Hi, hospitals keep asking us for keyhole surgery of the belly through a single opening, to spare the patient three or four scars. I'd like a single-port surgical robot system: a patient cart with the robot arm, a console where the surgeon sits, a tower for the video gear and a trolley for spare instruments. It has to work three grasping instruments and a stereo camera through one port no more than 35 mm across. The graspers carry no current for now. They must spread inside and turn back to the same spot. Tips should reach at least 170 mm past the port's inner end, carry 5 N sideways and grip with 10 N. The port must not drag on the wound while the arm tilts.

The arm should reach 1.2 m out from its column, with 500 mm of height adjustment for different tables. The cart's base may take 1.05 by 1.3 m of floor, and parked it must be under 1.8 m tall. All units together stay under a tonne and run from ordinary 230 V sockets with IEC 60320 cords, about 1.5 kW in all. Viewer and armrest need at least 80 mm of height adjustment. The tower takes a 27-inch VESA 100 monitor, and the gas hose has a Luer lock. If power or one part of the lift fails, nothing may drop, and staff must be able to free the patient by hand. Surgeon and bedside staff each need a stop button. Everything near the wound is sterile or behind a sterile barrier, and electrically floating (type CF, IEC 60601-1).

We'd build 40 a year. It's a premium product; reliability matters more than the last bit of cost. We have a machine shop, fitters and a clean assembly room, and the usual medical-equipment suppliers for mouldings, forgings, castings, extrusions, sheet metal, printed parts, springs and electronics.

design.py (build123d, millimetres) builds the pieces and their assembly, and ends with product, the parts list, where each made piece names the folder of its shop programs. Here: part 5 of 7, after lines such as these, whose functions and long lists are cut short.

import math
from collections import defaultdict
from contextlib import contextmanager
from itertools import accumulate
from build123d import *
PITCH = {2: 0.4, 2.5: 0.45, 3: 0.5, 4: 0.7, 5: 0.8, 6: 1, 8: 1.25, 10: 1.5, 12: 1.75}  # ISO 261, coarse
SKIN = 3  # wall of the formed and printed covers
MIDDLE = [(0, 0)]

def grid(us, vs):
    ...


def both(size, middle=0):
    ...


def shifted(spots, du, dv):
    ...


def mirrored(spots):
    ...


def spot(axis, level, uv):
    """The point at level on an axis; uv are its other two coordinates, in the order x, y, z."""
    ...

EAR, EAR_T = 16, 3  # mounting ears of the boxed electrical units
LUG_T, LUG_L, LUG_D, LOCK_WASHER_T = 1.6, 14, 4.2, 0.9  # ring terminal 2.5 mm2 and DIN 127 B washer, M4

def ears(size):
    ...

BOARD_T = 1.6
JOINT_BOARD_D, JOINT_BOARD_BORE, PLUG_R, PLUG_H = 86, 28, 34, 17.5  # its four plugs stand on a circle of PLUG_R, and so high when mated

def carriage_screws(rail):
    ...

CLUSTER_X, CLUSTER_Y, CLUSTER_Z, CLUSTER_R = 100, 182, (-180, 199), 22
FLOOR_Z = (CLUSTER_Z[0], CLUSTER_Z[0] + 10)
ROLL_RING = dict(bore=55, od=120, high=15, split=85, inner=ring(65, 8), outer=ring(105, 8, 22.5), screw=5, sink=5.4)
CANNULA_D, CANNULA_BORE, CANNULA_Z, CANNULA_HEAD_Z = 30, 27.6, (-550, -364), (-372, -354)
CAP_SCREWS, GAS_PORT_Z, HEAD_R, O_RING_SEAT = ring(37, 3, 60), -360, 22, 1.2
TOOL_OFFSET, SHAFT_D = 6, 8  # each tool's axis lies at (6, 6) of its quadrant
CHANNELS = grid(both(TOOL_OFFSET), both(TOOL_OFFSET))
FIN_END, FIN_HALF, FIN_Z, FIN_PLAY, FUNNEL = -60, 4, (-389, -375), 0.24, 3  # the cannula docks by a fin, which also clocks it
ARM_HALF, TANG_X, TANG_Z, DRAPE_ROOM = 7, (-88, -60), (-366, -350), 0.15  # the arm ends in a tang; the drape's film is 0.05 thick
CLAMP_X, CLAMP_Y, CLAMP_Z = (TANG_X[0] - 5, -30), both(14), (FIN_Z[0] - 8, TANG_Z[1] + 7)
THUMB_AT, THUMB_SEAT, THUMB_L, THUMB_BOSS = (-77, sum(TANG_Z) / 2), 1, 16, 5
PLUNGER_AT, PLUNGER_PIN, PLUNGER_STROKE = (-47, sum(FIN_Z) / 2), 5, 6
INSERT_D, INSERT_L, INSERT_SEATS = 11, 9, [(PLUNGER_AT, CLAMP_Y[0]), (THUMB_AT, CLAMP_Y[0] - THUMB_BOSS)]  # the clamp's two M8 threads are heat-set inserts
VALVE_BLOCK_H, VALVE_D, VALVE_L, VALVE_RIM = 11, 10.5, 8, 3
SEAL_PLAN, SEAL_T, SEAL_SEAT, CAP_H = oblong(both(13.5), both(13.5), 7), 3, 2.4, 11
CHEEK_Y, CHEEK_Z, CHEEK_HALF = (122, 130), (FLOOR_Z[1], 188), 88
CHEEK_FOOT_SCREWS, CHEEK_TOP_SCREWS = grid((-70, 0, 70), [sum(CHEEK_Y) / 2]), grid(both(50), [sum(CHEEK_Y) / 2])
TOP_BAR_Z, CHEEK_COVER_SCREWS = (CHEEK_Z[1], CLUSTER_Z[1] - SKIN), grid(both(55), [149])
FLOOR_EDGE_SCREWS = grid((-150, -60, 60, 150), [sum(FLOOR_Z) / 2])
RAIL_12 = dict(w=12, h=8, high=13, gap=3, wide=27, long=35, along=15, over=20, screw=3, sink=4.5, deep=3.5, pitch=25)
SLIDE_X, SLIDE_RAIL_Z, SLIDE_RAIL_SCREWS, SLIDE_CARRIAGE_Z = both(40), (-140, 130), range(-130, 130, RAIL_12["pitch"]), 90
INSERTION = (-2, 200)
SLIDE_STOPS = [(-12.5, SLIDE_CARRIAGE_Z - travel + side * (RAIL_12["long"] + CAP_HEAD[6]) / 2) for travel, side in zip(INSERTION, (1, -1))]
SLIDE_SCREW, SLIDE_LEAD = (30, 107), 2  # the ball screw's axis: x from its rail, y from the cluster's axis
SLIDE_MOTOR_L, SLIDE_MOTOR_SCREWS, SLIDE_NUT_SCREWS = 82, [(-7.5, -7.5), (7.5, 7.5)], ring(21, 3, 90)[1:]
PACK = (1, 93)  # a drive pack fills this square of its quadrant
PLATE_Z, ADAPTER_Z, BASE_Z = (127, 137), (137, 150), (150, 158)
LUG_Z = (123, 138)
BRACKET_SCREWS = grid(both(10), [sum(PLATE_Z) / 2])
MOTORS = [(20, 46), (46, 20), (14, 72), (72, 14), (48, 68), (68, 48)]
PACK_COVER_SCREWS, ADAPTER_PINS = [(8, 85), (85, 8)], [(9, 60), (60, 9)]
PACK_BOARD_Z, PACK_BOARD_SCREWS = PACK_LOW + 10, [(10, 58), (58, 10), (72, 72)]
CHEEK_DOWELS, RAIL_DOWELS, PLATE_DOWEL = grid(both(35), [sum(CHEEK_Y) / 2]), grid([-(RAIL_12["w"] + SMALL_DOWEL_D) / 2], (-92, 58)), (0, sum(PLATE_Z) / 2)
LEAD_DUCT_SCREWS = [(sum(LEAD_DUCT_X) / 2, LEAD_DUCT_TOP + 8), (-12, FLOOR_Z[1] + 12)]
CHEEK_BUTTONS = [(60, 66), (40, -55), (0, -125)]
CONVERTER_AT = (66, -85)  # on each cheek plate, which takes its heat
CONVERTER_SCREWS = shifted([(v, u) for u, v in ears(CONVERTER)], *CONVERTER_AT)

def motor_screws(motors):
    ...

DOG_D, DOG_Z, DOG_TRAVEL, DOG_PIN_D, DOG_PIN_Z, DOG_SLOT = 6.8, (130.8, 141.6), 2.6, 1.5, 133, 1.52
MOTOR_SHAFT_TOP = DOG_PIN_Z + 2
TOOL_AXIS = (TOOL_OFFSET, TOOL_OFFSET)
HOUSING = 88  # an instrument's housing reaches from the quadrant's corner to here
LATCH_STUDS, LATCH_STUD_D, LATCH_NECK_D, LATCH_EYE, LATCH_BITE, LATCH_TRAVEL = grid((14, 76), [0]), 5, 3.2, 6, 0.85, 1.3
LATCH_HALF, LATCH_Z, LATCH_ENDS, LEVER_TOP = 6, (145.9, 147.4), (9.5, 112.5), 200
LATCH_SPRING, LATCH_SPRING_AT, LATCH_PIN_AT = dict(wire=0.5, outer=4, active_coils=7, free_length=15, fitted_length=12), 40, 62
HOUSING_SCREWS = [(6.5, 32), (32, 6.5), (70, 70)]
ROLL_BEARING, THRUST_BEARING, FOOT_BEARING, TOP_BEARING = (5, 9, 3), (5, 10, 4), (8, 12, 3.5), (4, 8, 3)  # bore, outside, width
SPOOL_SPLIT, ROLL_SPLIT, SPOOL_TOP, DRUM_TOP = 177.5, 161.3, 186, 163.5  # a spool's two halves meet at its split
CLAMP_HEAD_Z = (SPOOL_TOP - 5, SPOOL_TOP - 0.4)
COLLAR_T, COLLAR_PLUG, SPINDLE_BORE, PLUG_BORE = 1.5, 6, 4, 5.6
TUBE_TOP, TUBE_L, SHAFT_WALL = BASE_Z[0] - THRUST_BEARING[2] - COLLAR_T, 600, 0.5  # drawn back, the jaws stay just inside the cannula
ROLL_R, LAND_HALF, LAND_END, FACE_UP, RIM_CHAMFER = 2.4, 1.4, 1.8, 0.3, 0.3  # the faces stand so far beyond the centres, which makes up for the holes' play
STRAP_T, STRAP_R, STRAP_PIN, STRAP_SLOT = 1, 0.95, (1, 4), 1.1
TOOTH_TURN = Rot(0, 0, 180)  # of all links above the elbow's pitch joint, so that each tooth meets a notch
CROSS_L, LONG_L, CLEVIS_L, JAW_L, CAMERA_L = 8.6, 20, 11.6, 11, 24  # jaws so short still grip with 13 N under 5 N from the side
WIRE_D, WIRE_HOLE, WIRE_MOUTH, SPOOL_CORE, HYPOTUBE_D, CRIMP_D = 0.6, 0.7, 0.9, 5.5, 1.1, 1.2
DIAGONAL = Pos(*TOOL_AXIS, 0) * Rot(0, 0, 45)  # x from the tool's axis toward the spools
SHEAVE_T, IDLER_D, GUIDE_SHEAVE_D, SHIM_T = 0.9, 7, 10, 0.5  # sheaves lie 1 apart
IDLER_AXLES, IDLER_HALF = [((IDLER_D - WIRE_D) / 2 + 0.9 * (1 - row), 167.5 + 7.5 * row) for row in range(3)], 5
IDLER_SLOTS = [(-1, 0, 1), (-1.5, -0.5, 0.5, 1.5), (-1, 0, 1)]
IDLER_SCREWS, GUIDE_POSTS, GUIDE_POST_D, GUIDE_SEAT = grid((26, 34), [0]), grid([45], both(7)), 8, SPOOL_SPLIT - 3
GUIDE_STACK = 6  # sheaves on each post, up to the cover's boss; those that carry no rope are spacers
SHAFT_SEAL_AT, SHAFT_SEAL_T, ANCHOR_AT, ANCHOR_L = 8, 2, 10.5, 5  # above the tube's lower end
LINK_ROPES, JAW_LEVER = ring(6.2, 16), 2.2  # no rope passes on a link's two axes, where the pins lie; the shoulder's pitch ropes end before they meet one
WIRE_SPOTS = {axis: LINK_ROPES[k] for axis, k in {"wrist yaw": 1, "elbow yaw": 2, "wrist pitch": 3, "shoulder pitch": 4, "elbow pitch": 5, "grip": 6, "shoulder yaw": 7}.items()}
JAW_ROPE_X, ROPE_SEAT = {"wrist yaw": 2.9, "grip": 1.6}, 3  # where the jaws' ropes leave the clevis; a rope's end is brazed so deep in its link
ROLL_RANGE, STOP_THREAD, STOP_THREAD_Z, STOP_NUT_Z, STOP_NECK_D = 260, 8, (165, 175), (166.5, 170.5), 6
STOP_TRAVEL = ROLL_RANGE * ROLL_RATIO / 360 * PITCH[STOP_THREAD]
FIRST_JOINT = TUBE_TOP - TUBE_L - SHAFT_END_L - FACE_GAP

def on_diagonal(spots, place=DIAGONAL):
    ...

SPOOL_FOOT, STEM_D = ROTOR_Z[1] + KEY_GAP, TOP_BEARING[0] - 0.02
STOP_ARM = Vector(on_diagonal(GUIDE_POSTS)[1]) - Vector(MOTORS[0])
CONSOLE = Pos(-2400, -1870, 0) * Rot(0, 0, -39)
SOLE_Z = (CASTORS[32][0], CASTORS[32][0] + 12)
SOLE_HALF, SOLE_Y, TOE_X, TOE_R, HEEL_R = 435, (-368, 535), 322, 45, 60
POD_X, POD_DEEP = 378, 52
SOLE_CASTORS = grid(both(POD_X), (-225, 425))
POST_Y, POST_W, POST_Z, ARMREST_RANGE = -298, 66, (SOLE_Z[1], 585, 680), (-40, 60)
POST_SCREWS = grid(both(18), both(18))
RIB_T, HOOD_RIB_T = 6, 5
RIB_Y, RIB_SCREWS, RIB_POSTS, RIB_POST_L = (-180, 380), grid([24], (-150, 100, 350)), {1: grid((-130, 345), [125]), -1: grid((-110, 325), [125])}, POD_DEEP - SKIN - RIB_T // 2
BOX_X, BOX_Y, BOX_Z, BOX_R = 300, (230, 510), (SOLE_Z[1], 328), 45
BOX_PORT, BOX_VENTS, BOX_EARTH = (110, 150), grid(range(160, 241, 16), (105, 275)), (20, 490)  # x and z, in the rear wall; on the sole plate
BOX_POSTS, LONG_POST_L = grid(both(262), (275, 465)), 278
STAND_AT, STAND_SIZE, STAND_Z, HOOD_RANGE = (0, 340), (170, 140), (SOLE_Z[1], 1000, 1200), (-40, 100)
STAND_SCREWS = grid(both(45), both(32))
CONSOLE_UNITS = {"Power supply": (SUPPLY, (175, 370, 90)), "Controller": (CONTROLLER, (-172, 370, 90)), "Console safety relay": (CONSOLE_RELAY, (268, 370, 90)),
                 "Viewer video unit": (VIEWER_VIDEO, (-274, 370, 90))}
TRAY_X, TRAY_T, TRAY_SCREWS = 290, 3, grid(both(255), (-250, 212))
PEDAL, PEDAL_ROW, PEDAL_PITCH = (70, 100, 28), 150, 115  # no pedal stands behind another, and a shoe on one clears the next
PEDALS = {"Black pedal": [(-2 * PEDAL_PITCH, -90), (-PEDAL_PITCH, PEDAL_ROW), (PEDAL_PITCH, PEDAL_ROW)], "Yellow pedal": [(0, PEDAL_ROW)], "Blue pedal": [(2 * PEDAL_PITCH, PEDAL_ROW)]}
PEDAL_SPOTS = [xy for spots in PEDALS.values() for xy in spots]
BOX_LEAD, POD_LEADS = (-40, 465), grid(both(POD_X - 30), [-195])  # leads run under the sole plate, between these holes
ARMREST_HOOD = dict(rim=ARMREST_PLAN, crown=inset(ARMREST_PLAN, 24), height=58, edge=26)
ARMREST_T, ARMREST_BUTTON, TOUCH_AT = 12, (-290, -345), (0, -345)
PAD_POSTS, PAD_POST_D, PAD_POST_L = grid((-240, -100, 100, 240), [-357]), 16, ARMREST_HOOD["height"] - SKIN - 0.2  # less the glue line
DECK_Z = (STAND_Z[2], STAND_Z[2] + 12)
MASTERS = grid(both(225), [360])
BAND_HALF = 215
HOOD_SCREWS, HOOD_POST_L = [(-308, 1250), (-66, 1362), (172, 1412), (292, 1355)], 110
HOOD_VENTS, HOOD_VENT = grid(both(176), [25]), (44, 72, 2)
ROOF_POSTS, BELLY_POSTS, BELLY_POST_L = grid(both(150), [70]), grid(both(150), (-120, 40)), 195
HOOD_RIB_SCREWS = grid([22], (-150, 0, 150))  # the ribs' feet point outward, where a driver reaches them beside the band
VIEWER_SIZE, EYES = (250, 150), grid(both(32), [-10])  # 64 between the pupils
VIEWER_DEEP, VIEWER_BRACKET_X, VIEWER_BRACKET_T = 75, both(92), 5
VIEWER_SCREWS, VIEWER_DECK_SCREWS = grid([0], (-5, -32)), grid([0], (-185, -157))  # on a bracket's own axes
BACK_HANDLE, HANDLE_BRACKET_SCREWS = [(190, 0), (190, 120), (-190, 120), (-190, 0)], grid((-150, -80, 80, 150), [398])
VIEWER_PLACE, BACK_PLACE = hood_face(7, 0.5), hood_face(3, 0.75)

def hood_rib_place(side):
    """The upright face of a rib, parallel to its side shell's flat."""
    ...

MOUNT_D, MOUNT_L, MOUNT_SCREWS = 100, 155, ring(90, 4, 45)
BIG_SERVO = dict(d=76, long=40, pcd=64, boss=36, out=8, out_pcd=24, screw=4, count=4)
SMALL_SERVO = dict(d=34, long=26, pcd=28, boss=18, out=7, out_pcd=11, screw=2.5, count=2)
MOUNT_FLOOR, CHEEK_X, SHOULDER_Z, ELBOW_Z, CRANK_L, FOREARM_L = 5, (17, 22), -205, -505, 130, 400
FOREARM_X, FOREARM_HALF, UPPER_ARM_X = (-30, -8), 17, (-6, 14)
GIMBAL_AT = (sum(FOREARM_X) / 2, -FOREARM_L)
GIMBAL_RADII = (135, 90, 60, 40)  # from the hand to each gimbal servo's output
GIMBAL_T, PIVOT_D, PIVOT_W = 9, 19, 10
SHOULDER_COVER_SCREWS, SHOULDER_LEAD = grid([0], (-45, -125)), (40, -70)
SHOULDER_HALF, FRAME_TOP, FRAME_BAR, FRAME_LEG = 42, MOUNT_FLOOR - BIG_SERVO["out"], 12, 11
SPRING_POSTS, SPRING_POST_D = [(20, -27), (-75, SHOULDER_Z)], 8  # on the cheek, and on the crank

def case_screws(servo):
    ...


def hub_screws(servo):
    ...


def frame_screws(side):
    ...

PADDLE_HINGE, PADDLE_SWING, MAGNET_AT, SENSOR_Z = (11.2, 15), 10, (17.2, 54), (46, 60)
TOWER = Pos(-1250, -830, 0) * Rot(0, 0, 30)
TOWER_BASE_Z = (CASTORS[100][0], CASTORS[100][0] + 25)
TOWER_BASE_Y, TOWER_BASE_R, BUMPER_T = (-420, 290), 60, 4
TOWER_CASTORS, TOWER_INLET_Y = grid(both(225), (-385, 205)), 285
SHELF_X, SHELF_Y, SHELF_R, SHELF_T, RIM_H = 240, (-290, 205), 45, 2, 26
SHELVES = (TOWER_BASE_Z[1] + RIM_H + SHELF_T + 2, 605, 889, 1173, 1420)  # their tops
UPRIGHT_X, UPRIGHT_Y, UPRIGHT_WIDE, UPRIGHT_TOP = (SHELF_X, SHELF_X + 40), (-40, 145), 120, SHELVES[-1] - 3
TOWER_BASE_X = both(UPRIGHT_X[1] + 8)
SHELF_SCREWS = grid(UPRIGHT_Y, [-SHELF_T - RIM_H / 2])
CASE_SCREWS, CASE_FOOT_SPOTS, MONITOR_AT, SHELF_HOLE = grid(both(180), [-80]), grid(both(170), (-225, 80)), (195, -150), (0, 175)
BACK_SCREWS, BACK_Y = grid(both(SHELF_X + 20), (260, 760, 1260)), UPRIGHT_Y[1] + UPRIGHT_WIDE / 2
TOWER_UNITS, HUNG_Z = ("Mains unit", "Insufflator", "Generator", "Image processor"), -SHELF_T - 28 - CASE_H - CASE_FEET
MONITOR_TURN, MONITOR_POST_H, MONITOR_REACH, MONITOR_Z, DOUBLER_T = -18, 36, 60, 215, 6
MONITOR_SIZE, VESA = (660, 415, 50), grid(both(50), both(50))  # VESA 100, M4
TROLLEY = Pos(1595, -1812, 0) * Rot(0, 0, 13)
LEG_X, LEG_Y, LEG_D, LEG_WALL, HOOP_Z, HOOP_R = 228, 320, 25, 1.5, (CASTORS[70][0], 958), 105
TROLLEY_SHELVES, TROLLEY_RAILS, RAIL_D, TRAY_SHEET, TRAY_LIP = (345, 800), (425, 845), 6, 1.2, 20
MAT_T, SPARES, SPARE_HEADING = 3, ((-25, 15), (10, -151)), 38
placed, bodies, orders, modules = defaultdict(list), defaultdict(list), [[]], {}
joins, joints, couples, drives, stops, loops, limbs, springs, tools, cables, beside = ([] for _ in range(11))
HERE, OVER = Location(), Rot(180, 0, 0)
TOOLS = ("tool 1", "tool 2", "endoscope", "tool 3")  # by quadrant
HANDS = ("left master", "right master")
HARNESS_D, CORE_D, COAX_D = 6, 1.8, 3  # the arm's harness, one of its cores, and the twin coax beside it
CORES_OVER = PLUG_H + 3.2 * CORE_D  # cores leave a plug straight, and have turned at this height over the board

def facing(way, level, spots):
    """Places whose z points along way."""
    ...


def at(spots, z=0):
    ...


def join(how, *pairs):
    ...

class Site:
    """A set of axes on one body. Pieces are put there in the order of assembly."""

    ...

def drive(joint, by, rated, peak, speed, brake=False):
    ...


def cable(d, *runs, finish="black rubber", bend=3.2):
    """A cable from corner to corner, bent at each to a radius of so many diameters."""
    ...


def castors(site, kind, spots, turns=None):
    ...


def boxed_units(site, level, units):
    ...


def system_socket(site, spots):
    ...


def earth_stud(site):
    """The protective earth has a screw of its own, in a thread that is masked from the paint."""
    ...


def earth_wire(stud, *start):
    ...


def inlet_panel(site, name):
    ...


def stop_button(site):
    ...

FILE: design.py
def cannula(cluster):
    top, latch = CANNULA_HEAD_Z[1] + VALVE_BLOCK_H, cluster.on(facing("-Y", CLAMP_Y[0], [PLUNGER_AT])[0])
    with cluster.group("cannula clamp", "-X", 65):
        clamp = cluster.put("Cannula clamp")
        inserts = cluster.many("Clamp insert", "-Y", INSERT_L + 2, [facing("-Y", level, [seat])[0] for seat, level in INSERT_SEATS])
        join("press", *[(insert, clamp) for insert in inserts])
        plunger = latch.step("+Z", 18, latch.copy("Plunger body"), latch.on(body="cannula latch").copy("Plunger pin"))
    cluster.put("Thumb screw", "-Y", THUMB_L, facing("-Y", THUMB_SEAT - ARM_HALF - THUMB_L, [THUMB_AT])[0])
    latch.joint("cannula latch", "cannula latch", "+Z", (0, PLUNGER_STROKE), kind="slide", holds_by=list(plunger))
    stops.extend({"joint": "cannula latch", "at": travel, "between": list(plunger)} for travel in (0, PLUNGER_STROKE))
    with cluster.group("cannula"):
        tube = cluster.put("Cannula tube")
        head = cluster.put("Cannula head", "+Z", 15)
        join("weld", (tube, head), (cluster.put("Cannula fin", "-X", 10), tube))  # laser welds, gas-tight; a jig clocks fin and head
        join("glue", (cluster.put("Gas port", "+X", 8, facing("+X", HEAD_R, [(0, GAS_PORT_Z)])[0]), head))  # thread sealant
        cluster.put("Cannula O-ring", "+Z", 10, Pos(0, 0, CANNULA_HEAD_Z[1] - O_RING_SEAT / 2))
        with cluster.group("entry guide", "+Z", 200):
            seat = cluster.put("Valve block", place=Pos(0, 0, CANNULA_HEAD_Z[1]))
            join("glue", (cluster.put("Entry guide", "-Z", 10), seat))
            join("press", *[(valve, seat) for valve in cluster.many("Channel valve", "+Z", 10, at(CHANNELS, top))])
        cluster.put("Cannula seal", "+Z", 10, Pos(0, 0, top))
        cluster.put("Seal cap", "+Z", 15, Pos(0, 0, top))
        cluster.screws("Cap M2.5x25", "+Z", top + CAP_H - 4, CAP_SCREWS)
    orders[-1][-1] |= {"path": [cluster.way((CLAMP_X[1] - FIN_END + 5, 0, 0)), cluster.way((0, 0, -80))], "aside": {plunger[1]: latch.way((0, 0, PLUNGER_STROKE))}}


def slide(cheek, plate, x, name):
    rail = cheek.on(Pos(x, 0, 0))
    pack, screw = rail.on(body=f"{name} pack"), rail.on(Pos(*SLIDE_SCREW, 0), f"{name} screw")
    motor, nut = screw.on(body=cheek.body), screw.on(body=pack.body)
    rail.dowels(plate, "-Y", CHEEK_Y[0], RAIL_DOWELS, proud=2)  # the rail is pushed against these
    _, carriage = rail.step("-Y", 15, rail.copy("Slide rail", Pos(0, CHEEK_Y[0], 0)), pack.copy("Slide carriage", Pos(0, CHEEK_Y[0], SLIDE_CARRIAGE_Z)))
    covered = [z for z in SLIDE_RAIL_SCREWS if abs(z - SLIDE_CARRIAGE_Z) < RAIL_12["pitch"]]
    rail.rail_screws("Cap M3x10", CHEEK_Y[0] - RAIL_12["h"] + RAIL_12["sink"], [0], SLIDE_RAIL_SCREWS, [carriage], covered, -60)
    ends = rail.screws("Cap M6x8", "-Y", CHEEK_Y[0], SLIDE_STOPS)
    with rail.group(f"{name} ball screw", "-Y", 30):
        case, spindle, ball_nut = rail.step(None, 0, motor.copy("Slide motor", Pos(0, 0, FLOOR_Z[1])), screw.copy("Slide screw"), nut.copy("Slide nut", Pos(0, 0, LUG_Z[0])))
        pack.put("Pack bracket", "+Z", 125)
        nut.screws("Cap M3x12", "-Z", LUG_Z[0] - 4, SLIDE_NUT_SCREWS, then=(0, 0, -40))
    pack.screws("Cap M3x16", "-Y", PACK[1] + 3, shifted(carriage_screws(RAIL_12), 0, SLIDE_CARRIAGE_Z))
    rail.put("Lead duct", "-X", 30)
    rail.screws("Tapping 2.9x16", "+Y", CHEEK_Y[1], LEAD_DUCT_SCREWS)
    rail.joint(f"{name} insertion", pack.body, "-Z", INSERTION, kind="slide")
    motor.joint(screw.body, screw.body, "+Z")
    couples.append({"follows": screw.body, "drive": f"{name} insertion", "ratio": 360 / SLIDE_LEAD, "between": [spindle, ball_nut], "unit": True})
    stops.extend({"joint": f"{name} insertion", "at": travel, "between": [carriage, end]} for travel, end in zip(INSERTION, ends))
    drive(f"{name} insertion", (case, spindle), 120, 300, 100, brake=True)
    return pack


def axes_of(name):
    return ("shoulder pitch", "shoulder yaw", "elbow yaw", "elbow pitch") if name == "endoscope" else \
        ("roll", "shoulder pitch", "shoulder yaw", "wrist pitch", "wrist yaw", "grip")


# A motor's 0.3 N m pulls its rope with 98 N. For each axis: the ropes' lever, the torque that friction leaves of it, and a joint that they pass.
TOOL_DRIVES = {"roll": ((SHAFT_D + WIRE_D) / 2, 0.38, None), "shoulder pitch": (WIRE_SPOTS["shoulder pitch"][1], 0.25, None),
               "shoulder yaw": (-WIRE_SPOTS["shoulder yaw"][0], 0.2, "shoulder pitch"), "elbow yaw": (WIRE_SPOTS["elbow yaw"][0], 0.15, "shoulder yaw"),
               "elbow pitch": (WIRE_SPOTS["elbow pitch"][1], 0.2, "elbow yaw"), "wrist pitch": (WIRE_SPOTS["wrist pitch"][1], 0.22, None),
               "wrist yaw": (JAW_LEVER, 0.2, "wrist pitch"), "grip": (JAW_LEVER, 0.2, "wrist yaw")}


def drive_pack(pack, name):
    """Returns each axis's spool and motor."""
    spools, motors = [pack.on(Pos(*xy, 0), f"{name} {axis} spool") for axis, xy in zip(axes_of(name), MOTORS)], []
    with pack.group(f"{name} pack", "+Z", 170):
        plate = pack.put("Motor plate")
        pack.dowels(plate, "+Z", PLATE_Z[1], ADAPTER_PINS, proud=4)
        for spool in spools:
            with spool.group(f"{spool.body} motor", "-Z", 20):
                place = Pos(0, 0, PLATE_Z[0])
                motors.append(spool.step(None, 0, spool.on(body=pack.body).copy("Tool motor", place), spool.copy("Tool motor shaft", place)))
                spool.put("Dog spring", "+Z", 8, Pos(0, 0, MOTOR_SHAFT_TOP))
                spool.put("Drive dog", "+Z", 12)
                join("press", (spool.put("Dog pin", "+Y", 8, facing("+Y", -3, [(0, DOG_PIN_Z)])[0]), motors[-1][1]))
        pack.screws("Cap M2x10", "+Z", PLATE_Z[1] - 3, motor_screws(MOTORS[:len(spools)]))
        if spare := MOTORS[len(spools):]:
            join("glue", *[(jack, plate) for jack in pack.many("Video jack", "-Z", 18, at(spare))])
        with pack.group(f"{name} pack cover", "-Z", 75):
            pack.put("Pack cover")
            pack.put("Pack board", "+Z", 90, Pos(0, 0, PACK_BOARD_Z))
            pack.screws("Tapping 2.9x9.5", "+Z", PACK_BOARD_Z + BOARD_T, PACK_BOARD_SCREWS)
        pack.screws("Tapping 2.9x16", "+Z", PLATE_Z[1] - 3, PACK_COVER_SCREWS)
    return spools, motors, plate


def sterile_adapter(pack, name, spools, plate):
    """Returns its latch bar."""
    diagonal, latch, middle = pack.on(DIAGONAL), pack.on(DIAGONAL, f"{name} latch"), sum(LATCH_Z) / 2
    with pack.group(f"{name} adapter", "+Z", 300):
        adapter, bar = pack.put("Sterile adapter"), latch.put("Latch bar", "+X", 110)
        pin = diagonal.put("Latch pin", "+Z", 8, Pos(LATCH_PIN_AT, 0, ADAPTER_Z[1] - 6))
        spring = diagonal.put("Latch spring", "+Z", 8, facing("+X", LATCH_SPRING_AT, [(0, middle)])[0])
        pack.step("-Z", 25, *[spool.copy("Adapter rotor") for spool in spools], *[pack.copy("Video feed-through", place) for place in at(MOTORS[len(spools):])])
        join("glue", (pack.put("Adapter floor", "-Z", 20, Pos(0, 0, ADAPTER_Z[0])), adapter), (pack.put("Guide sleeve", "-Z", 20, Pos(*TOOL_AXIS, 0)), adapter))
    join("glue", (pin, adapter))
    join("snap", (adapter, plate))
    diagonal.joint(latch.body, latch.body, "-X", (0, LATCH_TRAVEL), (LATCH_SPRING_AT, 0, middle), "slide")
    stops.extend({"joint": latch.body, "at": travel, "between": [bar, pin]} for travel in (0, LATCH_TRAVEL))
    springs.append({"copy": spring, "from": [pack.body, diagonal.point(LATCH_SPRING_AT, 0, middle)],
                    "to": [latch.body, latch.point(LATCH_SPRING_AT + LATCH_SPRING["fitted_length"], 0, middle)]})
    return bar


def small_bearing(kind, fixed, turning, way, level):
    place = Pos(0, 0, level)
    return turning.step(way, 25, turning.on(body=fixed.body).copy(f"{kind} outer ring", place), turning.copy(f"{kind} inner ring", place))


def rope_gear(pack, name, base, spools):
    """Idlers, guide sheaves and spools go on an instrument's base."""
    diagonal = pack.on(DIAGONAL)
    with diagonal.group(f"{name} idlers", "+Z", 20):
        strut = diagonal.put("Idler block")
        for axle, slots in zip(IDLER_AXLES, IDLER_SLOTS):
            for slot in slots:
                diagonal.put("Idler sheave", "-X", 12, facing("+Y", slot - SHEAVE_T / 2, [axle])[0])
            if len(slots) < 4:
                diagonal.many("Idler shim", "-X", 12, [facing("+Y", y - SHIM_T / 2, [axle])[0] for y in both(1.75)])
            diagonal.dowels(strut, "+Y", IDLER_HALF, [axle], proud=0)
    diagonal.screws("Cap M3x12", "-Z", BASE_Z[0] + 3.2, IDLER_SCREWS)
    posts = [diagonal.put("Guide post", "+Z", 12, Pos(*GUIDE_POSTS[0], 0))]
    for axis, spool in zip(axes_of(name), spools):
        outer, inner = small_bearing("Spool foot bearing", pack, spool, "+Z", BASE_Z[1] - FOOT_BEARING[2])
        piece = "Roll spool" if axis == "roll" else "Spool"
        with spool.group(f"{spool.body} halves", "+Z", 12):
            clamp = spool.put(f"{piece} clamp")
            if axis == "roll":
                posts.append(roll_stop(pack, name, spool, clamp))
            stem = spool.put(piece, "-Z", 30)
            spool.put("Spool set screw", "+X", 6, facing("+X", STEM_D / 2 + 4, [(0, sum(CLAMP_HEAD_Z) / 2)])[0])
        join("press", (outer, base), (inner, stem))
    posts += [diagonal.put("Guide post", "+Z", 12, Pos(*post, 0)) for post in GUIDE_POSTS[len(posts):]]
    join("press", *[(post, base) for post in posts])
    for post in GUIDE_POSTS:
        for k in range(GUIDE_STACK):
            diagonal.put("Guide sheave", "+Z", 16, Pos(*post, GUIDE_SEAT + k))
    if spare := MOTORS[len(spools):]:
        join("glue", *[(plug_, base) for plug_ in pack.many("Video plug", "+Z", 12, at(spare))])


def roll_stop(pack, name, spool, clamp):
    """The nut is run to the middle of its thread with the shaft at 0; the post goes into its fork, and down with the spool. Returns the post."""
    fork = spool.on(Rot(0, 0, math.degrees(math.atan2(STOP_ARM.Y, STOP_ARM.X))), f"{name} roll stop")
    nut, post = fork.put("Roll stop nut", "-Z", 12), fork.on(body=pack.body).put("Guide post", "+X", 10, Pos(STOP_ARM.length, 0, 0))
    fork.on(body=pack.body).joint(fork.body, fork.body, "+Z", both(STOP_TRAVEL), kind="slide")
    couples.append({"follows": fork.body, "drive": spool.body, "ratio": -PITCH[STOP_THREAD] / 360, "between": [nut, clamp]})
    stops.extend({"joint": fork.body, "at": travel, "between": [nut, post]} for travel in both(STOP_TRAVEL))
    return post


def guided(name, post):
    """The axes whose ropes go round a guide post."""
    return [axis for axis, (x, y) in zip(axes_of(name), MOTORS) if axis != "roll" and (y - x) * post[1] > 0]


def housed(site, shaft, tube, name, spools=()):
    """Closes an instrument's housing over its shaft."""
    spindle, rolls = shaft.put("Shaft collar", "+Z", 20, Pos(0, 0, TUBE_TOP)), shaft.body != site.body
    join("weld", (spindle, tube))  # laser weld
    if rolls:
        place = Pos(0, 0, TUBE_TOP + COLLAR_T)
        shaft.step("+Z", 25, shaft.copy("Thrust shaft washer", place), shaft.on(body=site.body).copy("Thrust housing washer", place))
    else:
        bush = shaft.put("Shaft bush", "+Z", 25, Pos(0, 0, BASE_Z[0]))
    base = site.put("Instrument base", "+Z", 20)
    if rolls:
        join("press", (small_bearing("Shaft bearing", site, shaft, "+Z", BASE_Z[1] - ROLL_BEARING[2])[0], base))
        join("press", (shaft.put("Roll drum", "+Z", 10, Pos(0, 0, TUBE_TOP)), spindle))
    else:
        join("glue", (bush, spindle), (bush, base))
    join("press", *[(stud, base) for stud in site.many("Latch stud", "+Z", 20, at(on_diagonal(LATCH_STUDS)))])
    if spools:
        rope_gear(site, name, base, spools)
    with site.group(f"{name} cover", "+Z", 40):
        cover = site.put("Instrument cover", place=Pos(0, 0, BASE_Z[1]))
        join("glue", *[(small_bearing("Spool top bearing", site, spool, "-Z", SPOOL_TOP)[0], cover) for spool in spools])
    site.screws("Tapping 2.9x13", "-Z", BASE_Z[0] + 3.2, HOUSING_SCREWS)
    return base


def rolling_joint(name, joint, link, piece, holder, swing, after):
    """Hangs a link under its holder, which is on the body of joint. Of the bend, swing each way, each of the two hinges takes half."""
    strap = joint.on(body=f"{name} strap")
    with link.group(f"{name} link", "-Z", 6):
        held = link.put(piece, place=TOOTH_TURN if name.endswith(("shoulder pitch", "yaw")) else HERE)
        strap.put("Joint strap", "+Z", 6, Rot(0, 90, 0))
        pins = [link.put("Strap pin", "+X", 7, facing("+X", -STRAP_PIN[1] / 2, [(0, -ROLL_R)])[0])]
    pins.append(joint.put("Strap pin", "+X", 7, facing("+X", -STRAP_PIN[1] / 2, [(0, ROLL_R)])[0]))
    join("weld", *zip(pins, (held, holder)))  # a laser spot at each end
    joint.joint(strap.body, strap.body, "+X", both(swing / 2), (0, 0, ROLL_R), after=after)
    strap.joint(name, link.body, "+X", both(swing / 2), (0, 0, -ROLL_R), after=after)
    couples.append({"follows": strap.body, "drive": name, "ratio": 1, "between": [holder, held]})
    return held


def instrument(pack, name, spools, motors, plate):
    scope, inserted = name == "endoscope", {f"{name} insertion": 100}  # the shoulder is then out of the cannula
    latch = sterile_adapter(pack, name, spools, plate)
    shaft = pack.on(Pos(*TOOL_AXIS, 0), pack.body if scope else f"{name} shaft")
    chain = [("shoulder pitch", "Cross link", 0, CROSS_L, 60), ("shoulder yaw", "Long link", 90, LONG_L, 60), ("elbow yaw", "Cross link", 90, CROSS_L, 60)]
    chain += [("elbow pitch", "Camera head", 0, CAMERA_L, 60)] if scope else \
        [("elbow pitch", "Long link", 0, LONG_L, 60), ("wrist pitch", "Wrist clevis", 0, CLEVIS_L, 70), ("wrist yaw", "Jaw", 90, JAW_L, 70)]
    sites = {}
    with pack.group(name, "+Z", 780):
        tube = shaft.put("Tool shaft", place=Pos(0, 0, TUBE_TOP))
        above, level = shaft.on(Pos(0, 0, FIRST_JOINT)), FIRST_JOINT
        holder = above.put("Shaft end", "-Z", 8, TOOTH_TURN)
        join("weld", (holder, tube))  # laser weld; the end is hardened after it
        for axis, piece, turn, length, swing in chain:
            link = sites[axis] = shaft.on(Pos(0, 0, level) * Rot(0, 0, turn), f"{name} {axis} link")
            joint = link.on(body=above.body)
            if piece == "Jaw":
                sites["grip"] = link.on(Rot(0, 0, 180), f"{name} grip link")
                held, _ = link.put(piece, "-Z", 6), sites["grip"].put(piece, "+Y", 6)
                joint.joint(f"{name} {axis}", link.body, "+X", both(swing), after=inserted)
                link.joint(f"{name} grip", sites["grip"].body, "-X", (0, 40), after=inserted)
                join("weld", (joint.put("Link pin", "+X", 8, facing("+X", -3, MIDDLE)[0]), holder))  # a laser spot at each end
            else:
                held = rolling_joint(f"{name} {axis}", joint, link, piece, holder, swing, inserted)
            above, holder, level = link, held, level - length
        join("press", (shaft.put("Shaft seal", "+Z", TUBE_L, Pos(0, 0, TUBE_TOP - TUBE_L + SHAFT_SEAL_AT)), tube))  # pushed down with a rod, once the welds are cold
        if scope:
            join("glue", (above.put("Camera module", "-Z", 16, Pos(0, 0, -CAMERA_L)), holder))
        else:
            shaft.put("Rope anchor", "+Z", TUBE_L, Pos(0, 0, TUBE_TOP - TUBE_L + ANCHOR_AT))
        housed(pack, shaft, tube, name, spools)
    orders[-1][-1]["aside"] = {latch: pack.on(DIAGONAL).way((-LATCH_TRAVEL, 0, 0))}
    if not scope:
        shaft.on(body=pack.body).joint(f"{name} roll", shaft.body, "+Z", both(ROLL_RANGE))
        for plane in ("pitch", "yaw"):
            couples.append({"follows": f"{name} elbow {plane}", "drive": f"{name} shoulder {plane}", "ratio": -1, "cable": True})
    for axis, spool, motor in zip(axes_of(name), spools, motors):
        spool.on(body=pack.body).joint(spool.body, spool.body, "+Z")
        lever, torque, passed = TOOL_DRIVES[axis]
        halves = 1 if axis in ("roll", *JAW_ROPE_X) else 2  # a rolling joint's driven hinge has twice the bend's torque, at half its speed
        couples.append({"follows": spool.body, "drive": f"{name} {axis}", "ratio": round(2 * halves * lever / (SPOOL_CORE + WIRE_D), 2), "cable": True})
        drive(f"{name} {axis}", motor, halves * torque, halves * torque, (360 if axis == "roll" else 45 if scope else 90 if "shoulder" in axis else 180) / halves)
        if passed:
            drives[-1]["with"] = f"{name} {passed}"  # the controller allows for every joint that its ropes pass; the nearest is named
    tools.append({"on": holder, "at": shaft.point(0, 0, level), "payload_kg": 0.02 if scope else 0.5})
    tendons(pack, name, shaft, sites, spools)


def cluster_frame(cluster):
    cheeks, packs = [cluster.on(Rot(0, 0, turn)) for turn in (0, 180)], []
    cluster.put("Roll shim", "+Z", 10, Pos(0, 0, FLOOR_Z[0] - 1))
    with cluster.group("cluster frame", "+Z", 30):
        cluster.put("Cluster floor")
        for k, cheek in enumerate(cheeks):
            with cheek.group(f"cheek {k + 1}", "+Z", 20):
                plate = cheek.put("Cheek plate")
                cheek.dowels(plate, "-Z", CHEEK_Z[0], CHEEK_DOWELS)
                packs += [slide(cheek, plate, x, name) for x, name in zip(SLIDE_X[::-1], TOOLS[2 * k:])]
                cheek.put("Cluster converter", "+Y", 10, Location(Plane(spot("Y", CHEEK_Y[1], CONVERTER_AT), (0, 0, 1), (0, 1, 0))))
                cheek.screws("Cap M6x10", "+Y", CHEEK_Y[1] + EAR_T, CONVERTER_SCREWS)
                bar = cheek.put("Top bar", "+Z", 15)
                for bush in cheek.many("Slide bush", "+Z", 12, at([(x + SLIDE_SCREW[0], SLIDE_SCREW[1]) for x in SLIDE_X], TOP_BAR_Z[0])):
                    join("press", (bush, bar))
                cheek.screws("Cap M4x12", "+Z", TOP_BAR_Z[1] - 4.5, CHEEK_TOP_SCREWS)
            cheek.screws("Cap M4x20", "-Z", FLOOR_Z[0], CHEEK_FOOT_SCREWS)
            cheek.screws("Cap M3x16", "-Z", FLOOR_Z[0], [s for x in SLIDE_X for s in shifted(SLIDE_MOTOR_SCREWS, x + SLIDE_SCREW[0], SLIDE_SCREW[1])])
    cluster.screws("Cap M5x20", "+Z", FLOOR_Z[1], ROLL_RING["inner"][::2])
    join("snap", (cluster.put("Shaft guide", "-Z", 275), "Roll pulley-1"))
    cannula(cluster)
    loaded = []
    for k, (name, rail) in enumerate(zip(TOOLS, packs)):
        pack = cluster.on(Rot(0, 0, 90 * k), rail.body)
        loaded.append((pack, name, *drive_pack(pack, name)))
        rail.dowels(loaded[-1][-1], "+Y", PACK[1], [PLATE_DOWEL])
        orders[-1][-1]["travel"] = 45  # through cheek plate and bracket
        rail.screws("Cap M4x25", "+Y", CHEEK_Y[0] - RAIL_12["high"], BRACKET_SCREWS)
    for k, cheek in enumerate(cheeks):
        with cheek.group(f"cheek cover {k + 1}", "+Z", 390):
            cheek.put("Cheek cover")
            cheek.many("Clutch button", "+Y", 22, facing("+Y", CLUSTER_Y, CHEEK_BUTTONS))
            cheek.many("Button nut", "-Y", 20, facing("+Y", CLUSTER_Y, CHEEK_BUTTONS))
        cheek.screws("Button M4x10", "+Z", CLUSTER_Z[1], CHEEK_COVER_SCREWS)
        cheek.put("Cluster panel", "+X", 20)
        for way, level in (("+X", CLUSTER_X), ("-X", -CLUSTER_X)):
            cheek.screws("Button M4x10", way, level, FLOOR_EDGE_SCREWS[-1:])
        cheek.screws("Button M4x10", "+X", CLUSTER_X, FLOOR_EDGE_SCREWS[1:3])
    for tool in loaded:
        instrument(*tool)
    return [(pack, rail, len(spools)) for (pack, _, spools, _, _), rail in zip(loaded, packs)]


def servo(case, output, piece, name, span, rated):
    """A master's servo actuator; case and output are its place on the two links."""
    by = case.step("-Z", 50, case.copy(piece), output.copy(f"{piece} output"))
    case.joint(name, output.body, "+Z", span)
    drive(name, by, rated, 2 * rated, 360)


def pivot(outer, inner, seat, y, z, way):
    place = facing("+X", UPPER_ARM_X[0], [(y, z)])[0]
    join("glue", (outer.step(way, 24, outer.copy("Pivot outer ring", place), inner.copy("Pivot inner ring", place))[0], seat))


def balance_spring(yoke, crank):
    upper, lower = (Vector(0, *yz) for yz in SPRING_POSTS)
    yoke.put("Long spring post", "+X", 8, facing("+X", -CHEEK_X[0], SPRING_POSTS[:1])[0])
    crank.put("Short spring post", "+X", 8, facing("+X", FOREARM_X[1], SPRING_POSTS[1:])[0])
    way = (lower - upper).normalized()
    upper, lower = upper + way * SPRING_POST_D / 2, lower - way * SPRING_POST_D / 2
    spring = yoke.put("Balance spring", "+X", 20, Location(Plane(upper, z_dir=way)))
    springs.append({"copy": spring, "from": [yoke.body, yoke.point(*upper)], "to": [crank.body, crank.point(*lower)]})


def master_arm(mount, name):
    yoke, arm, crank, rod, forearm = (mount.on(body=f"{name} {link}") for link in ("yoke", "upper arm", "crank", "rod", "forearm"))
    with mount.group(name, "-Z", 30):
        mount.put("Master mount")
        seat = Pos(0, 0, MOUNT_FLOOR) * OVER
        servo(mount.on(seat), yoke.on(seat), "Arm servo", f"{name} yaw", (-30, 30), 9)
        orders[-1][-1]["travel"] = MOUNT_L + 10
        mount.screws("Button M4x12", "-Z", 0, case_screws(BIG_SERVO))
        yoke.put("Shoulder frame", "-Z", 10)
        yoke.screws("Cap M4x20", "-Z", FRAME_TOP - FRAME_BAR, hub_screws(BIG_SERVO))
        for link, turn, joint in ((arm, 0, "shoulder"), (crank, 180, "crank")):
            cheek, seat = yoke.on(Rot(0, 0, turn)), Rot(0, 0, turn) * Location(Plane((CHEEK_X[1], 0, SHOULDER_Z), (0, 1, 0), (-1, 0, 0)))
            with cheek.group(f"{name} {joint}", "+X", 30):
                cheek.put("Shoulder cheek")
                servo(yoke.on(seat), link.on(seat), "Arm servo", f"{name} {joint}", (-30, 30), 9)
                cheek.screws("Button M4x12", "-X", CHEEK_X[0], shifted(case_screws(BIG_SERVO), 0, SHOULDER_Z))
                hub = shifted(hub_screws(BIG_SERVO), 0, SHOULDER_Z)
                if link is arm:
                    pivot(arm, forearm, arm.put("Master upper arm", "-X", 10), 0, ELBOW_Z, "-X")
                    arm.screws("Cap M4x20", "-X", UPPER_ARM_X[0] + 6, hub)
                else:
                    crank.put("Master crank", "+X", 10)
                    crank.screws("Cap M4x10", "+X", FOREARM_X[1] - 3, hub)
                    balance_spring(yoke, crank)
            screws = frame_screws(1) + frame_screws(-1)
            cheek.screws("Button M4x12", "+X", CHEEK_X[1], mirrored(screws) if turn else screws)
            cheek.put("Shoulder cover", "+X", 50)
            cheek.screws("Cap M3x10", "+X", CHEEK_X[1] + 5, SHOULDER_COVER_SCREWS)
        with forearm.group(f"{name} forearm", "-X", 20):
            forearm.put("Master forearm")
            case, wall, gimbal = forearm.on(Pos(*GIMBAL_AT, ELBOW_Z + FOREARM_HALF - 4)), 4, []
            for k, (piece, turn, swing) in enumerate((("Outer gimbal link", 0, 90), ("Middle gimbal link", 90, 80), ("Inner gimbal link", 180, 90), ("Master grip", 0, 180))):
                output = case.on(Rot(0, 0, turn), f"{name} gimbal {k + 1}")
                servo(case, output, "Gimbal servo", output.body, both(swing), 0.5)
                orders[-1][-1]["travel"] = 10 if k else 40
                case.screws("Cap M2.5x10", "+Z", wall, case_screws(SMALL_SERVO))
                link = output.on(Pos(0, 0, SMALL_SERVO["out"]))
                held = link.put(piece, "+Z", 5)
                gimbal.append((case, link))
                link.screws("Cap M2.5x16", "+Z", GIMBAL_T, hub_screws(SMALL_SERVO))
                if k < 3:
                    case = link.on(Location(Plane((GIMBAL_RADII[k + 1] + SMALL_SERVO["out"], 0, GIMBAL_RADII[k]), (0, 1, 0), (-1, 0, 0))))
            magnets = [link.put("Paddle magnet", way, 10, facing(way, side * MAGNET_AT[0], [(0, MAGNET_AT[1])])[0]) for side, way in ((1, "+Y"), (-1, "-Y"))]
            join("glue", *[(part, held) for part in (*magnets, link.put("Grip sensor", "+Z", 22))])
        forearm.screws("Cap M6x25", "+X", UPPER_ARM_X[0] + PIVOT_W + 2, [(0, ELBOW_Z)])
        with rod.group(f"{name} rod", "+X", 20):
            bar = rod.put("Master rod", place=Location(Plane((UPPER_ARM_X[0], -CRANK_L, SHOULDER_Z), (0, 0, -1), (1, 0, 0))))
            pivot(rod, crank, bar, -CRANK_L, SHOULDER_Z, "+X")
            pivot(rod, forearm, bar, -CRANK_L, ELBOW_Z, "+X")
        crank.screws("Cap M6x20", "+X", UPPER_ARM_X[0] + PIVOT_W + 2, [(-CRANK_L, SHOULDER_Z)])
        forearm.screws("Cap M6x25", "+X", UPPER_ARM_X[0] + PIVOT_W + 2, [(-CRANK_L, ELBOW_Z)])
    mount.screws("Cap M4x20", "+Z", MOUNT_L + DECK_Z[1] - DECK_Z[0], MOUNT_SCREWS)
    arm.joint(f"{name} elbow", forearm.body, "+X", origin=(0, 0, ELBOW_Z))
    crank.joint(rod.body, rod.body, "+X", origin=(0, -CRANK_L, SHOULDER_Z))
    loops.append({"between": [rod.body, forearm.body], "at": mount.point(0, -CRANK_L, ELBOW_Z), "axis": mount.way("+X")})
    for k, side in enumerate((1, -1)):
        (r, root), (near, far) = PADDLE_HINGE, sorted((side * 8.5, side * 24))
        limbs.append({"name": f"{name} paddle {k + 1}", "of": held, "box": [[-6, near, root], [6, far, 64]], "at": link.point(0, side * r, root),
                      "axis": link.way((side, 0, 0)), "range": [0, PADDLE_SWING], "with": [magnets[k]]})
    master_leads(mount, yoke, arm, forearm, gimbal)


def lifting_column(site, name, body, piece, z, screws, kind):
    tube, ram = site.step("+Z", 20, site.copy(f"{piece} column"), site.on(body=body).copy(f"{piece} ram"))
    site.screws(kind, "-Z", SOLE_Z[0], screws)
    return tube, ram

def console():
    frame = Site(CONSOLE, "frame")
    hood, armrest = frame.on(body="hood"), frame.on(body="armrest")
    sole = frame.put("Sole plate", "+Z", 50)
    for hole, spots in ((30, [BOX_LEAD]), (14, POD_LEADS + PEDAL_SPOTS)):
        frame.grommets(sole, hole, SOLE_Z[1] - SOLE_Z[0], "-Z", SOLE_Z[0], spots)
    beside.extend(castors(frame, "Console", SOLE_CASTORS))
    for side, turn in ((1, 0), (-1, 90)):
        toe = frame.put("Toe bumper", "-Y", 60, Pos(side * (SOLE_HALF + TOE_X) / 2, SOLE_Y[0], 0))
        join("glue", (toe, sole), (frame.on(Pos(side * SOLE_HALF, SOLE_Y[1], 0) * Rot(0, 0, turn)).put("Heel bumper", (1, 1, 0), 20), sole))
    stud = frame.on(Pos(*BOX_EARTH, SOLE_Z[1]) * Rot(0, 0, -90))
    earth_stud(stud)
    earth_wire(stud, frame.via(*[(x, y, BOX_PORT[1] + 6) for x, y in ((8 - BOX_PORT[0], BOX_Y[1] - 40), (8 - BOX_PORT[0], BOX_EARTH[1] - 45), (BOX_EARTH[0], BOX_EARTH[1] - 45))],
                               (BOX_EARTH[0], BOX_EARTH[1] - 45, SOLE_Z[1] + LUG_D / 2)))
    stand = lifting_column(frame.on(Pos(*STAND_AT, 0)), "hood", "hood", "Hood", STAND_Z, STAND_SCREWS, "Cap M8x30")
    for x in both(POD_X):
        pod = frame.on(Pos(x, 0, 0))
        post = lifting_column(pod.on(Pos(0, POST_Y, 0)), "armrest", "armrest", "Armrest", POST_Z, POST_SCREWS, "Cap M6x25")
        pod.put("Pod rib", "+Z", 20)
        pod.screws("Cap M6x16", "+Z", SOLE_Z[1] + RIB_T, RIB_SCREWS)
        for side, way, piece in ((1, "+X", "Right pod shell"), (-1, "-X", "Left pod shell")):
            pod.standoffs(RIB_POST_L, way, side * RIB_T / 2, RIB_POSTS[side])
            pod.put(piece, way, 55, Location(Plane((0, 0, SOLE_Z[1]), (0, side, 0), (side, 0, 0))))
            pod.screws("Button M5x10", way, side * POD_DEEP, RIB_POSTS[side])
    boxed_units(frame, SOLE_Z[1], CONSOLE_UNITS)
    frame.standoffs(LONG_POST_L, "+Z", SOLE_Z[1], BOX_POSTS)
    with frame.group("console box", "+Z", 1160):
        top = frame.put("Box top")
        walls = [frame.put(f"{side} box wall", "-Z", 10, Pos(0, sum(BOX_Y) / 2, 0)) for side in ("Right", "Left")]
        join("glue", *[(part, top) for part in (*walls, frame.put("Stand flare", "+Z", 10, Pos(0, 0, BOX_Z[1] + 4)))])
        inlet, socket = (frame.on(Pos(x, BOX_Y[1], BOX_PORT[1]) * Rot(0, 0, -90)) for x in both(BOX_PORT[0]))
        join("snap", (inlet.put("Mains inlet", "-X", 45), walls[1]))
        system_socket(socket, MIDDLE)
    frame.screws("Button M5x10", "+Z", BOX_Z[1] + 4, BOX_POSTS)
    frame.put("Pedal tray", "+Z", 20)
    frame.screws("Button M6x12", "+Z", SOLE_Z[1] + TRAY_T, TRAY_SCREWS)
    for piece, spots in PEDALS.items():
        frame.many(piece, "+Z", 20, at(spots, SOLE_Z[1] + TRAY_T))
        frame.screws("Button M6x16", "+Z", SOLE_Z[1] + TRAY_T + EAR_T, [s for xy in spots for s in shifted(ears(PEDAL), *xy)])
    with armrest.group("armrest plate", "+Z", 20):
        armrest.grommets(armrest.put("Armrest plate", place=Pos(0, 0, POST_Z[2])), 14, ARMREST_T, "+Z", POST_Z[2] + ARMREST_T, grid(both(POD_X), [POST_Y]))
    armrest.screws("Cap M6x25", "+Z", POST_Z[2] + ARMREST_T, [s for x in both(POD_X) for s in shifted(POST_SCREWS, x, POST_Y)])
    crown = POST_Z[2] + ARMREST_T + ARMREST_HOOD["height"]
    with armrest.group("armrest pad", "+Z", 20):
        pad = armrest.put("Armrest pad", place=Pos(0, 0, POST_Z[2] + ARMREST_T))
        stop_button(armrest.on(Pos(*ARMREST_BUTTON, crown)))
        join("glue", *[(leg, pad) for leg in armrest.many("Pad post", "-Z", 60, at(PAD_POSTS, POST_Z[2] + ARMREST_T))])
        join("glue", (armrest.put("Touch panel", "+Z", 10, Pos(*TOUCH_AT, crown)), pad))
    armrest.screws("Tapping 2.9x25", "-Z", POST_Z[2], PAD_POSTS)
    for name, by, span, force in (("hood", stand, HOOD_RANGE, 1500), ("armrest", post, ARMREST_RANGE, 1200)):
        frame.joint(f"{name} height", name, "+Z", span, kind="slide")
        stops.extend({"joint": f"{name} height", "at": travel, "between": list(by)} for travel in span)
        drive(f"{name} height", by, force, force, 10, brake=True)

    with hood.group("hood deck", "+Z", 20):
        hood.grommets(hood.put("Hood deck"), 30, DECK_Z[1] - DECK_Z[0], "+Z", DECK_Z[1], MASTERS + [STAND_AT])
    hood.screws("Cap M8x30", "+Z", DECK_Z[1], shifted(STAND_SCREWS, *STAND_AT))
    for xy, name in zip(MASTERS, HANDS):
        master_arm(hood.on(Pos(*xy, DECK_Z[0] - MOUNT_L)), name)
    hood.standoffs(LONG_POST_L, "+Z", DECK_Z[1], ROOF_POSTS)
    hood.standoffs(BELLY_POST_L, "-Z", DECK_Z[0], BELLY_POSTS)
    hood.put("Handle bracket", "+Z", 20)
    hood.screws("Cap M6x16", "+Z", DECK_Z[1] + 4, HANDLE_BRACKET_SCREWS)
    viewer, back = hood.on(VIEWER_PLACE), hood.on(BACK_PLACE)
    with hood.group("hood band", "+X", 560):
        band = hood.put("Hood band")
        recess = viewer.put("Viewer", "+Z", 80)
        join("glue", (recess, band), (viewer.put("Brow", "+Z", 10), recess))
        join("glue", *[(eyepiece, recess) for eyepiece in viewer.many("Eyepiece display", "-Z", 30, at(EYES, SKIN - VIEWER_DEEP))])
        join("glue", *[(grille, band) for grille in viewer.many("Hood vent", "+Z", 10, at(HOOD_VENTS))])
        for x, way in zip(VIEWER_BRACKET_X, ("-X", "+X")):
            hood.put("Viewer bracket", way, 160, Pos(x, 0, 0))
        viewer.screws("Button M5x10", "+Z", SKIN - VIEWER_DEEP, [s for x in VIEWER_BRACKET_X for s in shifted(VIEWER_SCREWS, x, 0)])
    hood.screws("Cap M6x16", "-Z", DECK_Z[0] - VIEWER_BRACKET_T, [s for x in VIEWER_BRACKET_X for s in shifted(VIEWER_DECK_SCREWS, x, 0)], then=(400, 0, 0))
    hood.screws("Button M5x10", "-Z", DECK_Z[0] - BELLY_POST_L - SKIN, BELLY_POSTS)
    back.put("Back handle", "+Z", 10)
    back.screws("Cap M8x25", "-Z", -SKIN - 4.1, [BACK_HANDLE[0], BACK_HANDLE[-1]], then=(500, 0, 0))
    hood.screws("Button M5x10", "+Z", DECK_Z[1] + LONG_POST_L + SKIN, ROOF_POSTS)
    for side, way, hand in ((1, "+X", "Right"), (-1, "-X", "Left")):
        rib = hood.on(hood_rib_place(side))
        rib.put(f"{hand} hood rib", way, 100)
        rib.screws("Cap M6x16", "+Z", DECK_Z[1] + HOOD_RIB_T, [(side * u, v) for u, v in HOOD_RIB_SCREWS])
        rib.standoffs(HOOD_POST_L, way, 0, HOOD_SCREWS)
        with hood.group(f"{hand} hood side", way, 130):
            shell = hood.put(f"{hand} hood side", place=Location(Plane((side * BAND_HALF, 0, 0), (0, side, 0), (side, 0, 0))))
            join("glue", (rib.put("Hood trim", way, 40, Pos(side * (HOOD_POST_L + SKIN + 1) - 1, 0, 0) * Location(Plane.YZ)), shell))
        rib.screws("Button M5x10", way, side * (HOOD_POST_L + SKIN), HOOD_SCREWS)
    console_cables(frame, hood, armrest)
    return frame


def tower():
    frame = Site(TOWER, "frame")
    with frame.group("tower frame", "+Z", 50):
        base = frame.put("Tower base")
        for side in (1, -1):
            x = side * sum(UPRIGHT_X) / 2
            posts = frame.many("Tower upright", "+Z", 20, [Pos(x, y, 0) * Rot(0, 0, 90 - 90 * side) for y in UPRIGHT_Y])
            cap = frame.put("Upright cap", "+Z", 10, Pos(x, 0, 0))
            join("weld", *[(post, other) for post in posts for other in (base, cap)])  # MIG
    beside.extend(castors(frame, "Tower", TOWER_CASTORS, (250, 165, 250, 165)))
    inlet_panel(frame.on(Pos(0, TOWER_INLET_Y, TOWER_BASE_Z[0]) * Rot(0, 0, -90)), "tower")
    post = frame.on(Pos(*MONITOR_AT, SHELVES[-1]))
    for k, (top, unit) in enumerate(zip(SHELVES, (*TOWER_UNITS, None))):
        shelf = frame.on(Pos(0, 0, top))
        with shelf.group(f"shelf {k + 1}", "-Y", 520):
            plate = shelf.put("Shelf plate")
            rim = shelf.put("Shelf rim", "-Z", 10)
            join("weld", (plate, rim))  # TIG, stitched inside
            shelf.grommets(plate, 40, SHELF_T, "+Z", 0, [SHELF_HOLE])
            if not unit:
                doubler = shelf.put("Shelf doubler", "-Z", 30)
                join("weld", (doubler, plate), (doubler, rim))
                post.put("Monitor post", "+Z", 20)
                post.screws("Cap M10x25", "-Z", -SHELF_T - DOUBLER_T, MIDDLE)
        for way, level in (("-X", SHELF_X - SHELF_T), ("+X", SHELF_T - SHELF_X)):
            shelf.screws("Button M4x6", way, level, SHELF_SCREWS)
        if k == 1:
            shelf.step(None, 0, shelf.copy("Core computer", Pos(0, 0, HUNG_Z)), shelf.copy("Core computer bar", Pos(0, 0, HUNG_Z)))
            orders[-1][-1]["path"] = [shelf.way((0, 0, -32)), shelf.way((0, -460, 0))]
            shelf.screws("Button M6x12", "+Z", 0, CASE_SCREWS)
        if unit:
            case, _ = shelf.step("+Z", 30, shelf.copy(unit), shelf.copy(f"{unit} {'screen' if unit == 'Image processor' else 'bar'}"))
            join("rests", (case, plate))
    for k, side in enumerate((1, -1)):
        strip = frame.put("Side strip", "+X" if side > 0 else "-X", 20, Pos(side * (sum(UPRIGHT_X) / 2 + 12.5) - 12.5, 0, 0))
        join("glue", (strip, f"Tower upright-{2 * k + 1}"), (strip, f"Tower upright-{2 * k + 2}"))
    frame.put("Back panel", "+Y", 20)
    frame.screws("Button M4x6", "+Y", BACK_Y + 2, BACK_SCREWS)
    for (x, y), turn in zip(grid(TOWER_BASE_X, TOWER_BASE_Y), (180, 90, 270, 0)):
        join("glue", (frame.on(Pos(x, y, 0) * Rot(0, 0, turn)).put("Corner bumper", (1, 1, 0), 20), base))
    bracket = post.on(Pos(0, 0, MONITOR_POST_H) * Rot(0, 0, MONITOR_TURN))
    bracket.put("Monitor bracket", "+Z", 20)
    bracket.screws("Cap M10x20", "+Z", 5, MIDDLE)
    place = Pos(-MONITOR_REACH, 40, MONITOR_Z)
    bracket.step("-Y", 100, bracket.copy("Monitor", place), bracket.copy("Monitor screen", place))
    bracket.screws("Cap M4x12", "+Y", 45, shifted(VESA, -MONITOR_REACH, MONITOR_Z))
    tower_cables(frame, bracket.on(place))
    return frame


def lying(x, y):
    """The place of a spare tool: its base's edge is on the mat, and it dips until its shaft lies on the guard rail."""
    dip, flat = 0, Rot(0, 0, 180) * Rot(0, 90, 0) * Pos(-HOUSING, -HOUSING / 2, -BASE_Z[0])
    for _ in range(8):
        place = Pos(x, y, TROLLEY_SHELVES[1] + MAT_T) * Rot(0, 0, SPARE_HEADING) * Rot(0, dip, 0) * flat
        shaft = (place * Pos(*TOOL_AXIS, 0)).z_axis
        over = (shaft.position - (LEG_X, 0, TROLLEY_RAILS[1])).dot(Vector(0, 1, 0).cross(shaft.direction).normalized())
        dip += math.degrees((over - (SHAFT_D + RAIL_D) / 2) * math.cos(math.radians(SPARE_HEADING)) / (LEG_X - x))
    return place


def trolley():
    frame = Site(TROLLEY, "frame")
    with frame.group("trolley frame", "+Z", 50):
        hoops = [frame.put("Trolley hoop", place=Pos(0, LEG_Y, 0))]
        shelves = frame.many("Trolley shelf", "-Y", 40, [Pos(0, 0, z) for z in TROLLEY_SHELVES])
        long = frame.many("Long guard rail", "-Y", 20, facing("+Y", 0, grid(both(LEG_X), TROLLEY_RAILS)))
        hoops.append(frame.put("Trolley hoop", "-Y", 40, Pos(0, -LEG_Y, 0) * Rot(0, 0, 180)))
        join("weld", *[(part, hoop) for part in shelves + long for hoop in hoops])  # TIG
        for hoop, y in zip(hoops, (LEG_Y, -LEG_Y)):
            join("weld", *[(rail, hoop) for rail in frame.many("Short guard rail", "+X", 2 * LEG_X + 30, facing("+X", 0, grid([y], TROLLEY_RAILS)))])
    for k, castor in enumerate(castors(frame, "Trolley", [(x, y) for y in (LEG_Y, -LEG_Y) for x in both(LEG_X)], (200, 200, 200, 200))):
        join("press", (castor, hoops[k // 2]))  # the stem is spread in the tube by its own screw
    beside.append(hoops[0])
    mat = frame.put("Trolley mat", "+Z", 200, Pos(0, 0, TROLLEY_SHELVES[1]))
    join("rests", (mat, shelves[1]))
    for k, (x, y) in enumerate(SPARES):
        spare = frame.on(lying(x, y))
        shaft = spare.on(Pos(*TOOL_AXIS, 0))
        with frame.group(f"spare {k + 1}", "+Z", 200):
            tube = shaft.put("Tool shaft", place=Pos(0, 0, TUBE_TOP))
            join("glue", (shaft.put("Probe tip", "-Z", 8, Pos(0, 0, TUBE_TOP - TUBE_L)), tube))
            base = housed(spare, shaft, tube, f"spare {k + 1}")
        join("rests", (base, mat), (tube, long[-1]))


# ---------------------------------------------------------------- cables except for the one on the floor
def plug(name, side):
    """The last two corners of a harness's cores: they come in at +1 and go on from -1."""
    seat, _, face = modules[name]
    return seat.via((0, side * PLUG_R, face - CORES_OVER), (0, side * PLUG_R, face - 2))


def harness(start, way, end=None, last=()):
    """From one joint's board through its guard tube to the next. The jacket stops short of the plugs, and the loose cores bend there."""
    if start:
        seat, _, face = modules[start]
        way = seat.via((0, -3, face + 10)) + way
        cable(CORE_D, plug(start, -1)[::-1], seat.via((0, -3, face - CORES_OVER)), way[:1])
    cable(HARNESS_D, way)
    if end:
        cable(CORE_D, way[-1:], last, plug(end, 1))


def past_board(name):
    """The coax passes between a board's plugs into the guard tube."""
    seat, _, face = modules[name]
    return seat.via((-32, 30, face - 17), (-4, 4, face - 17))
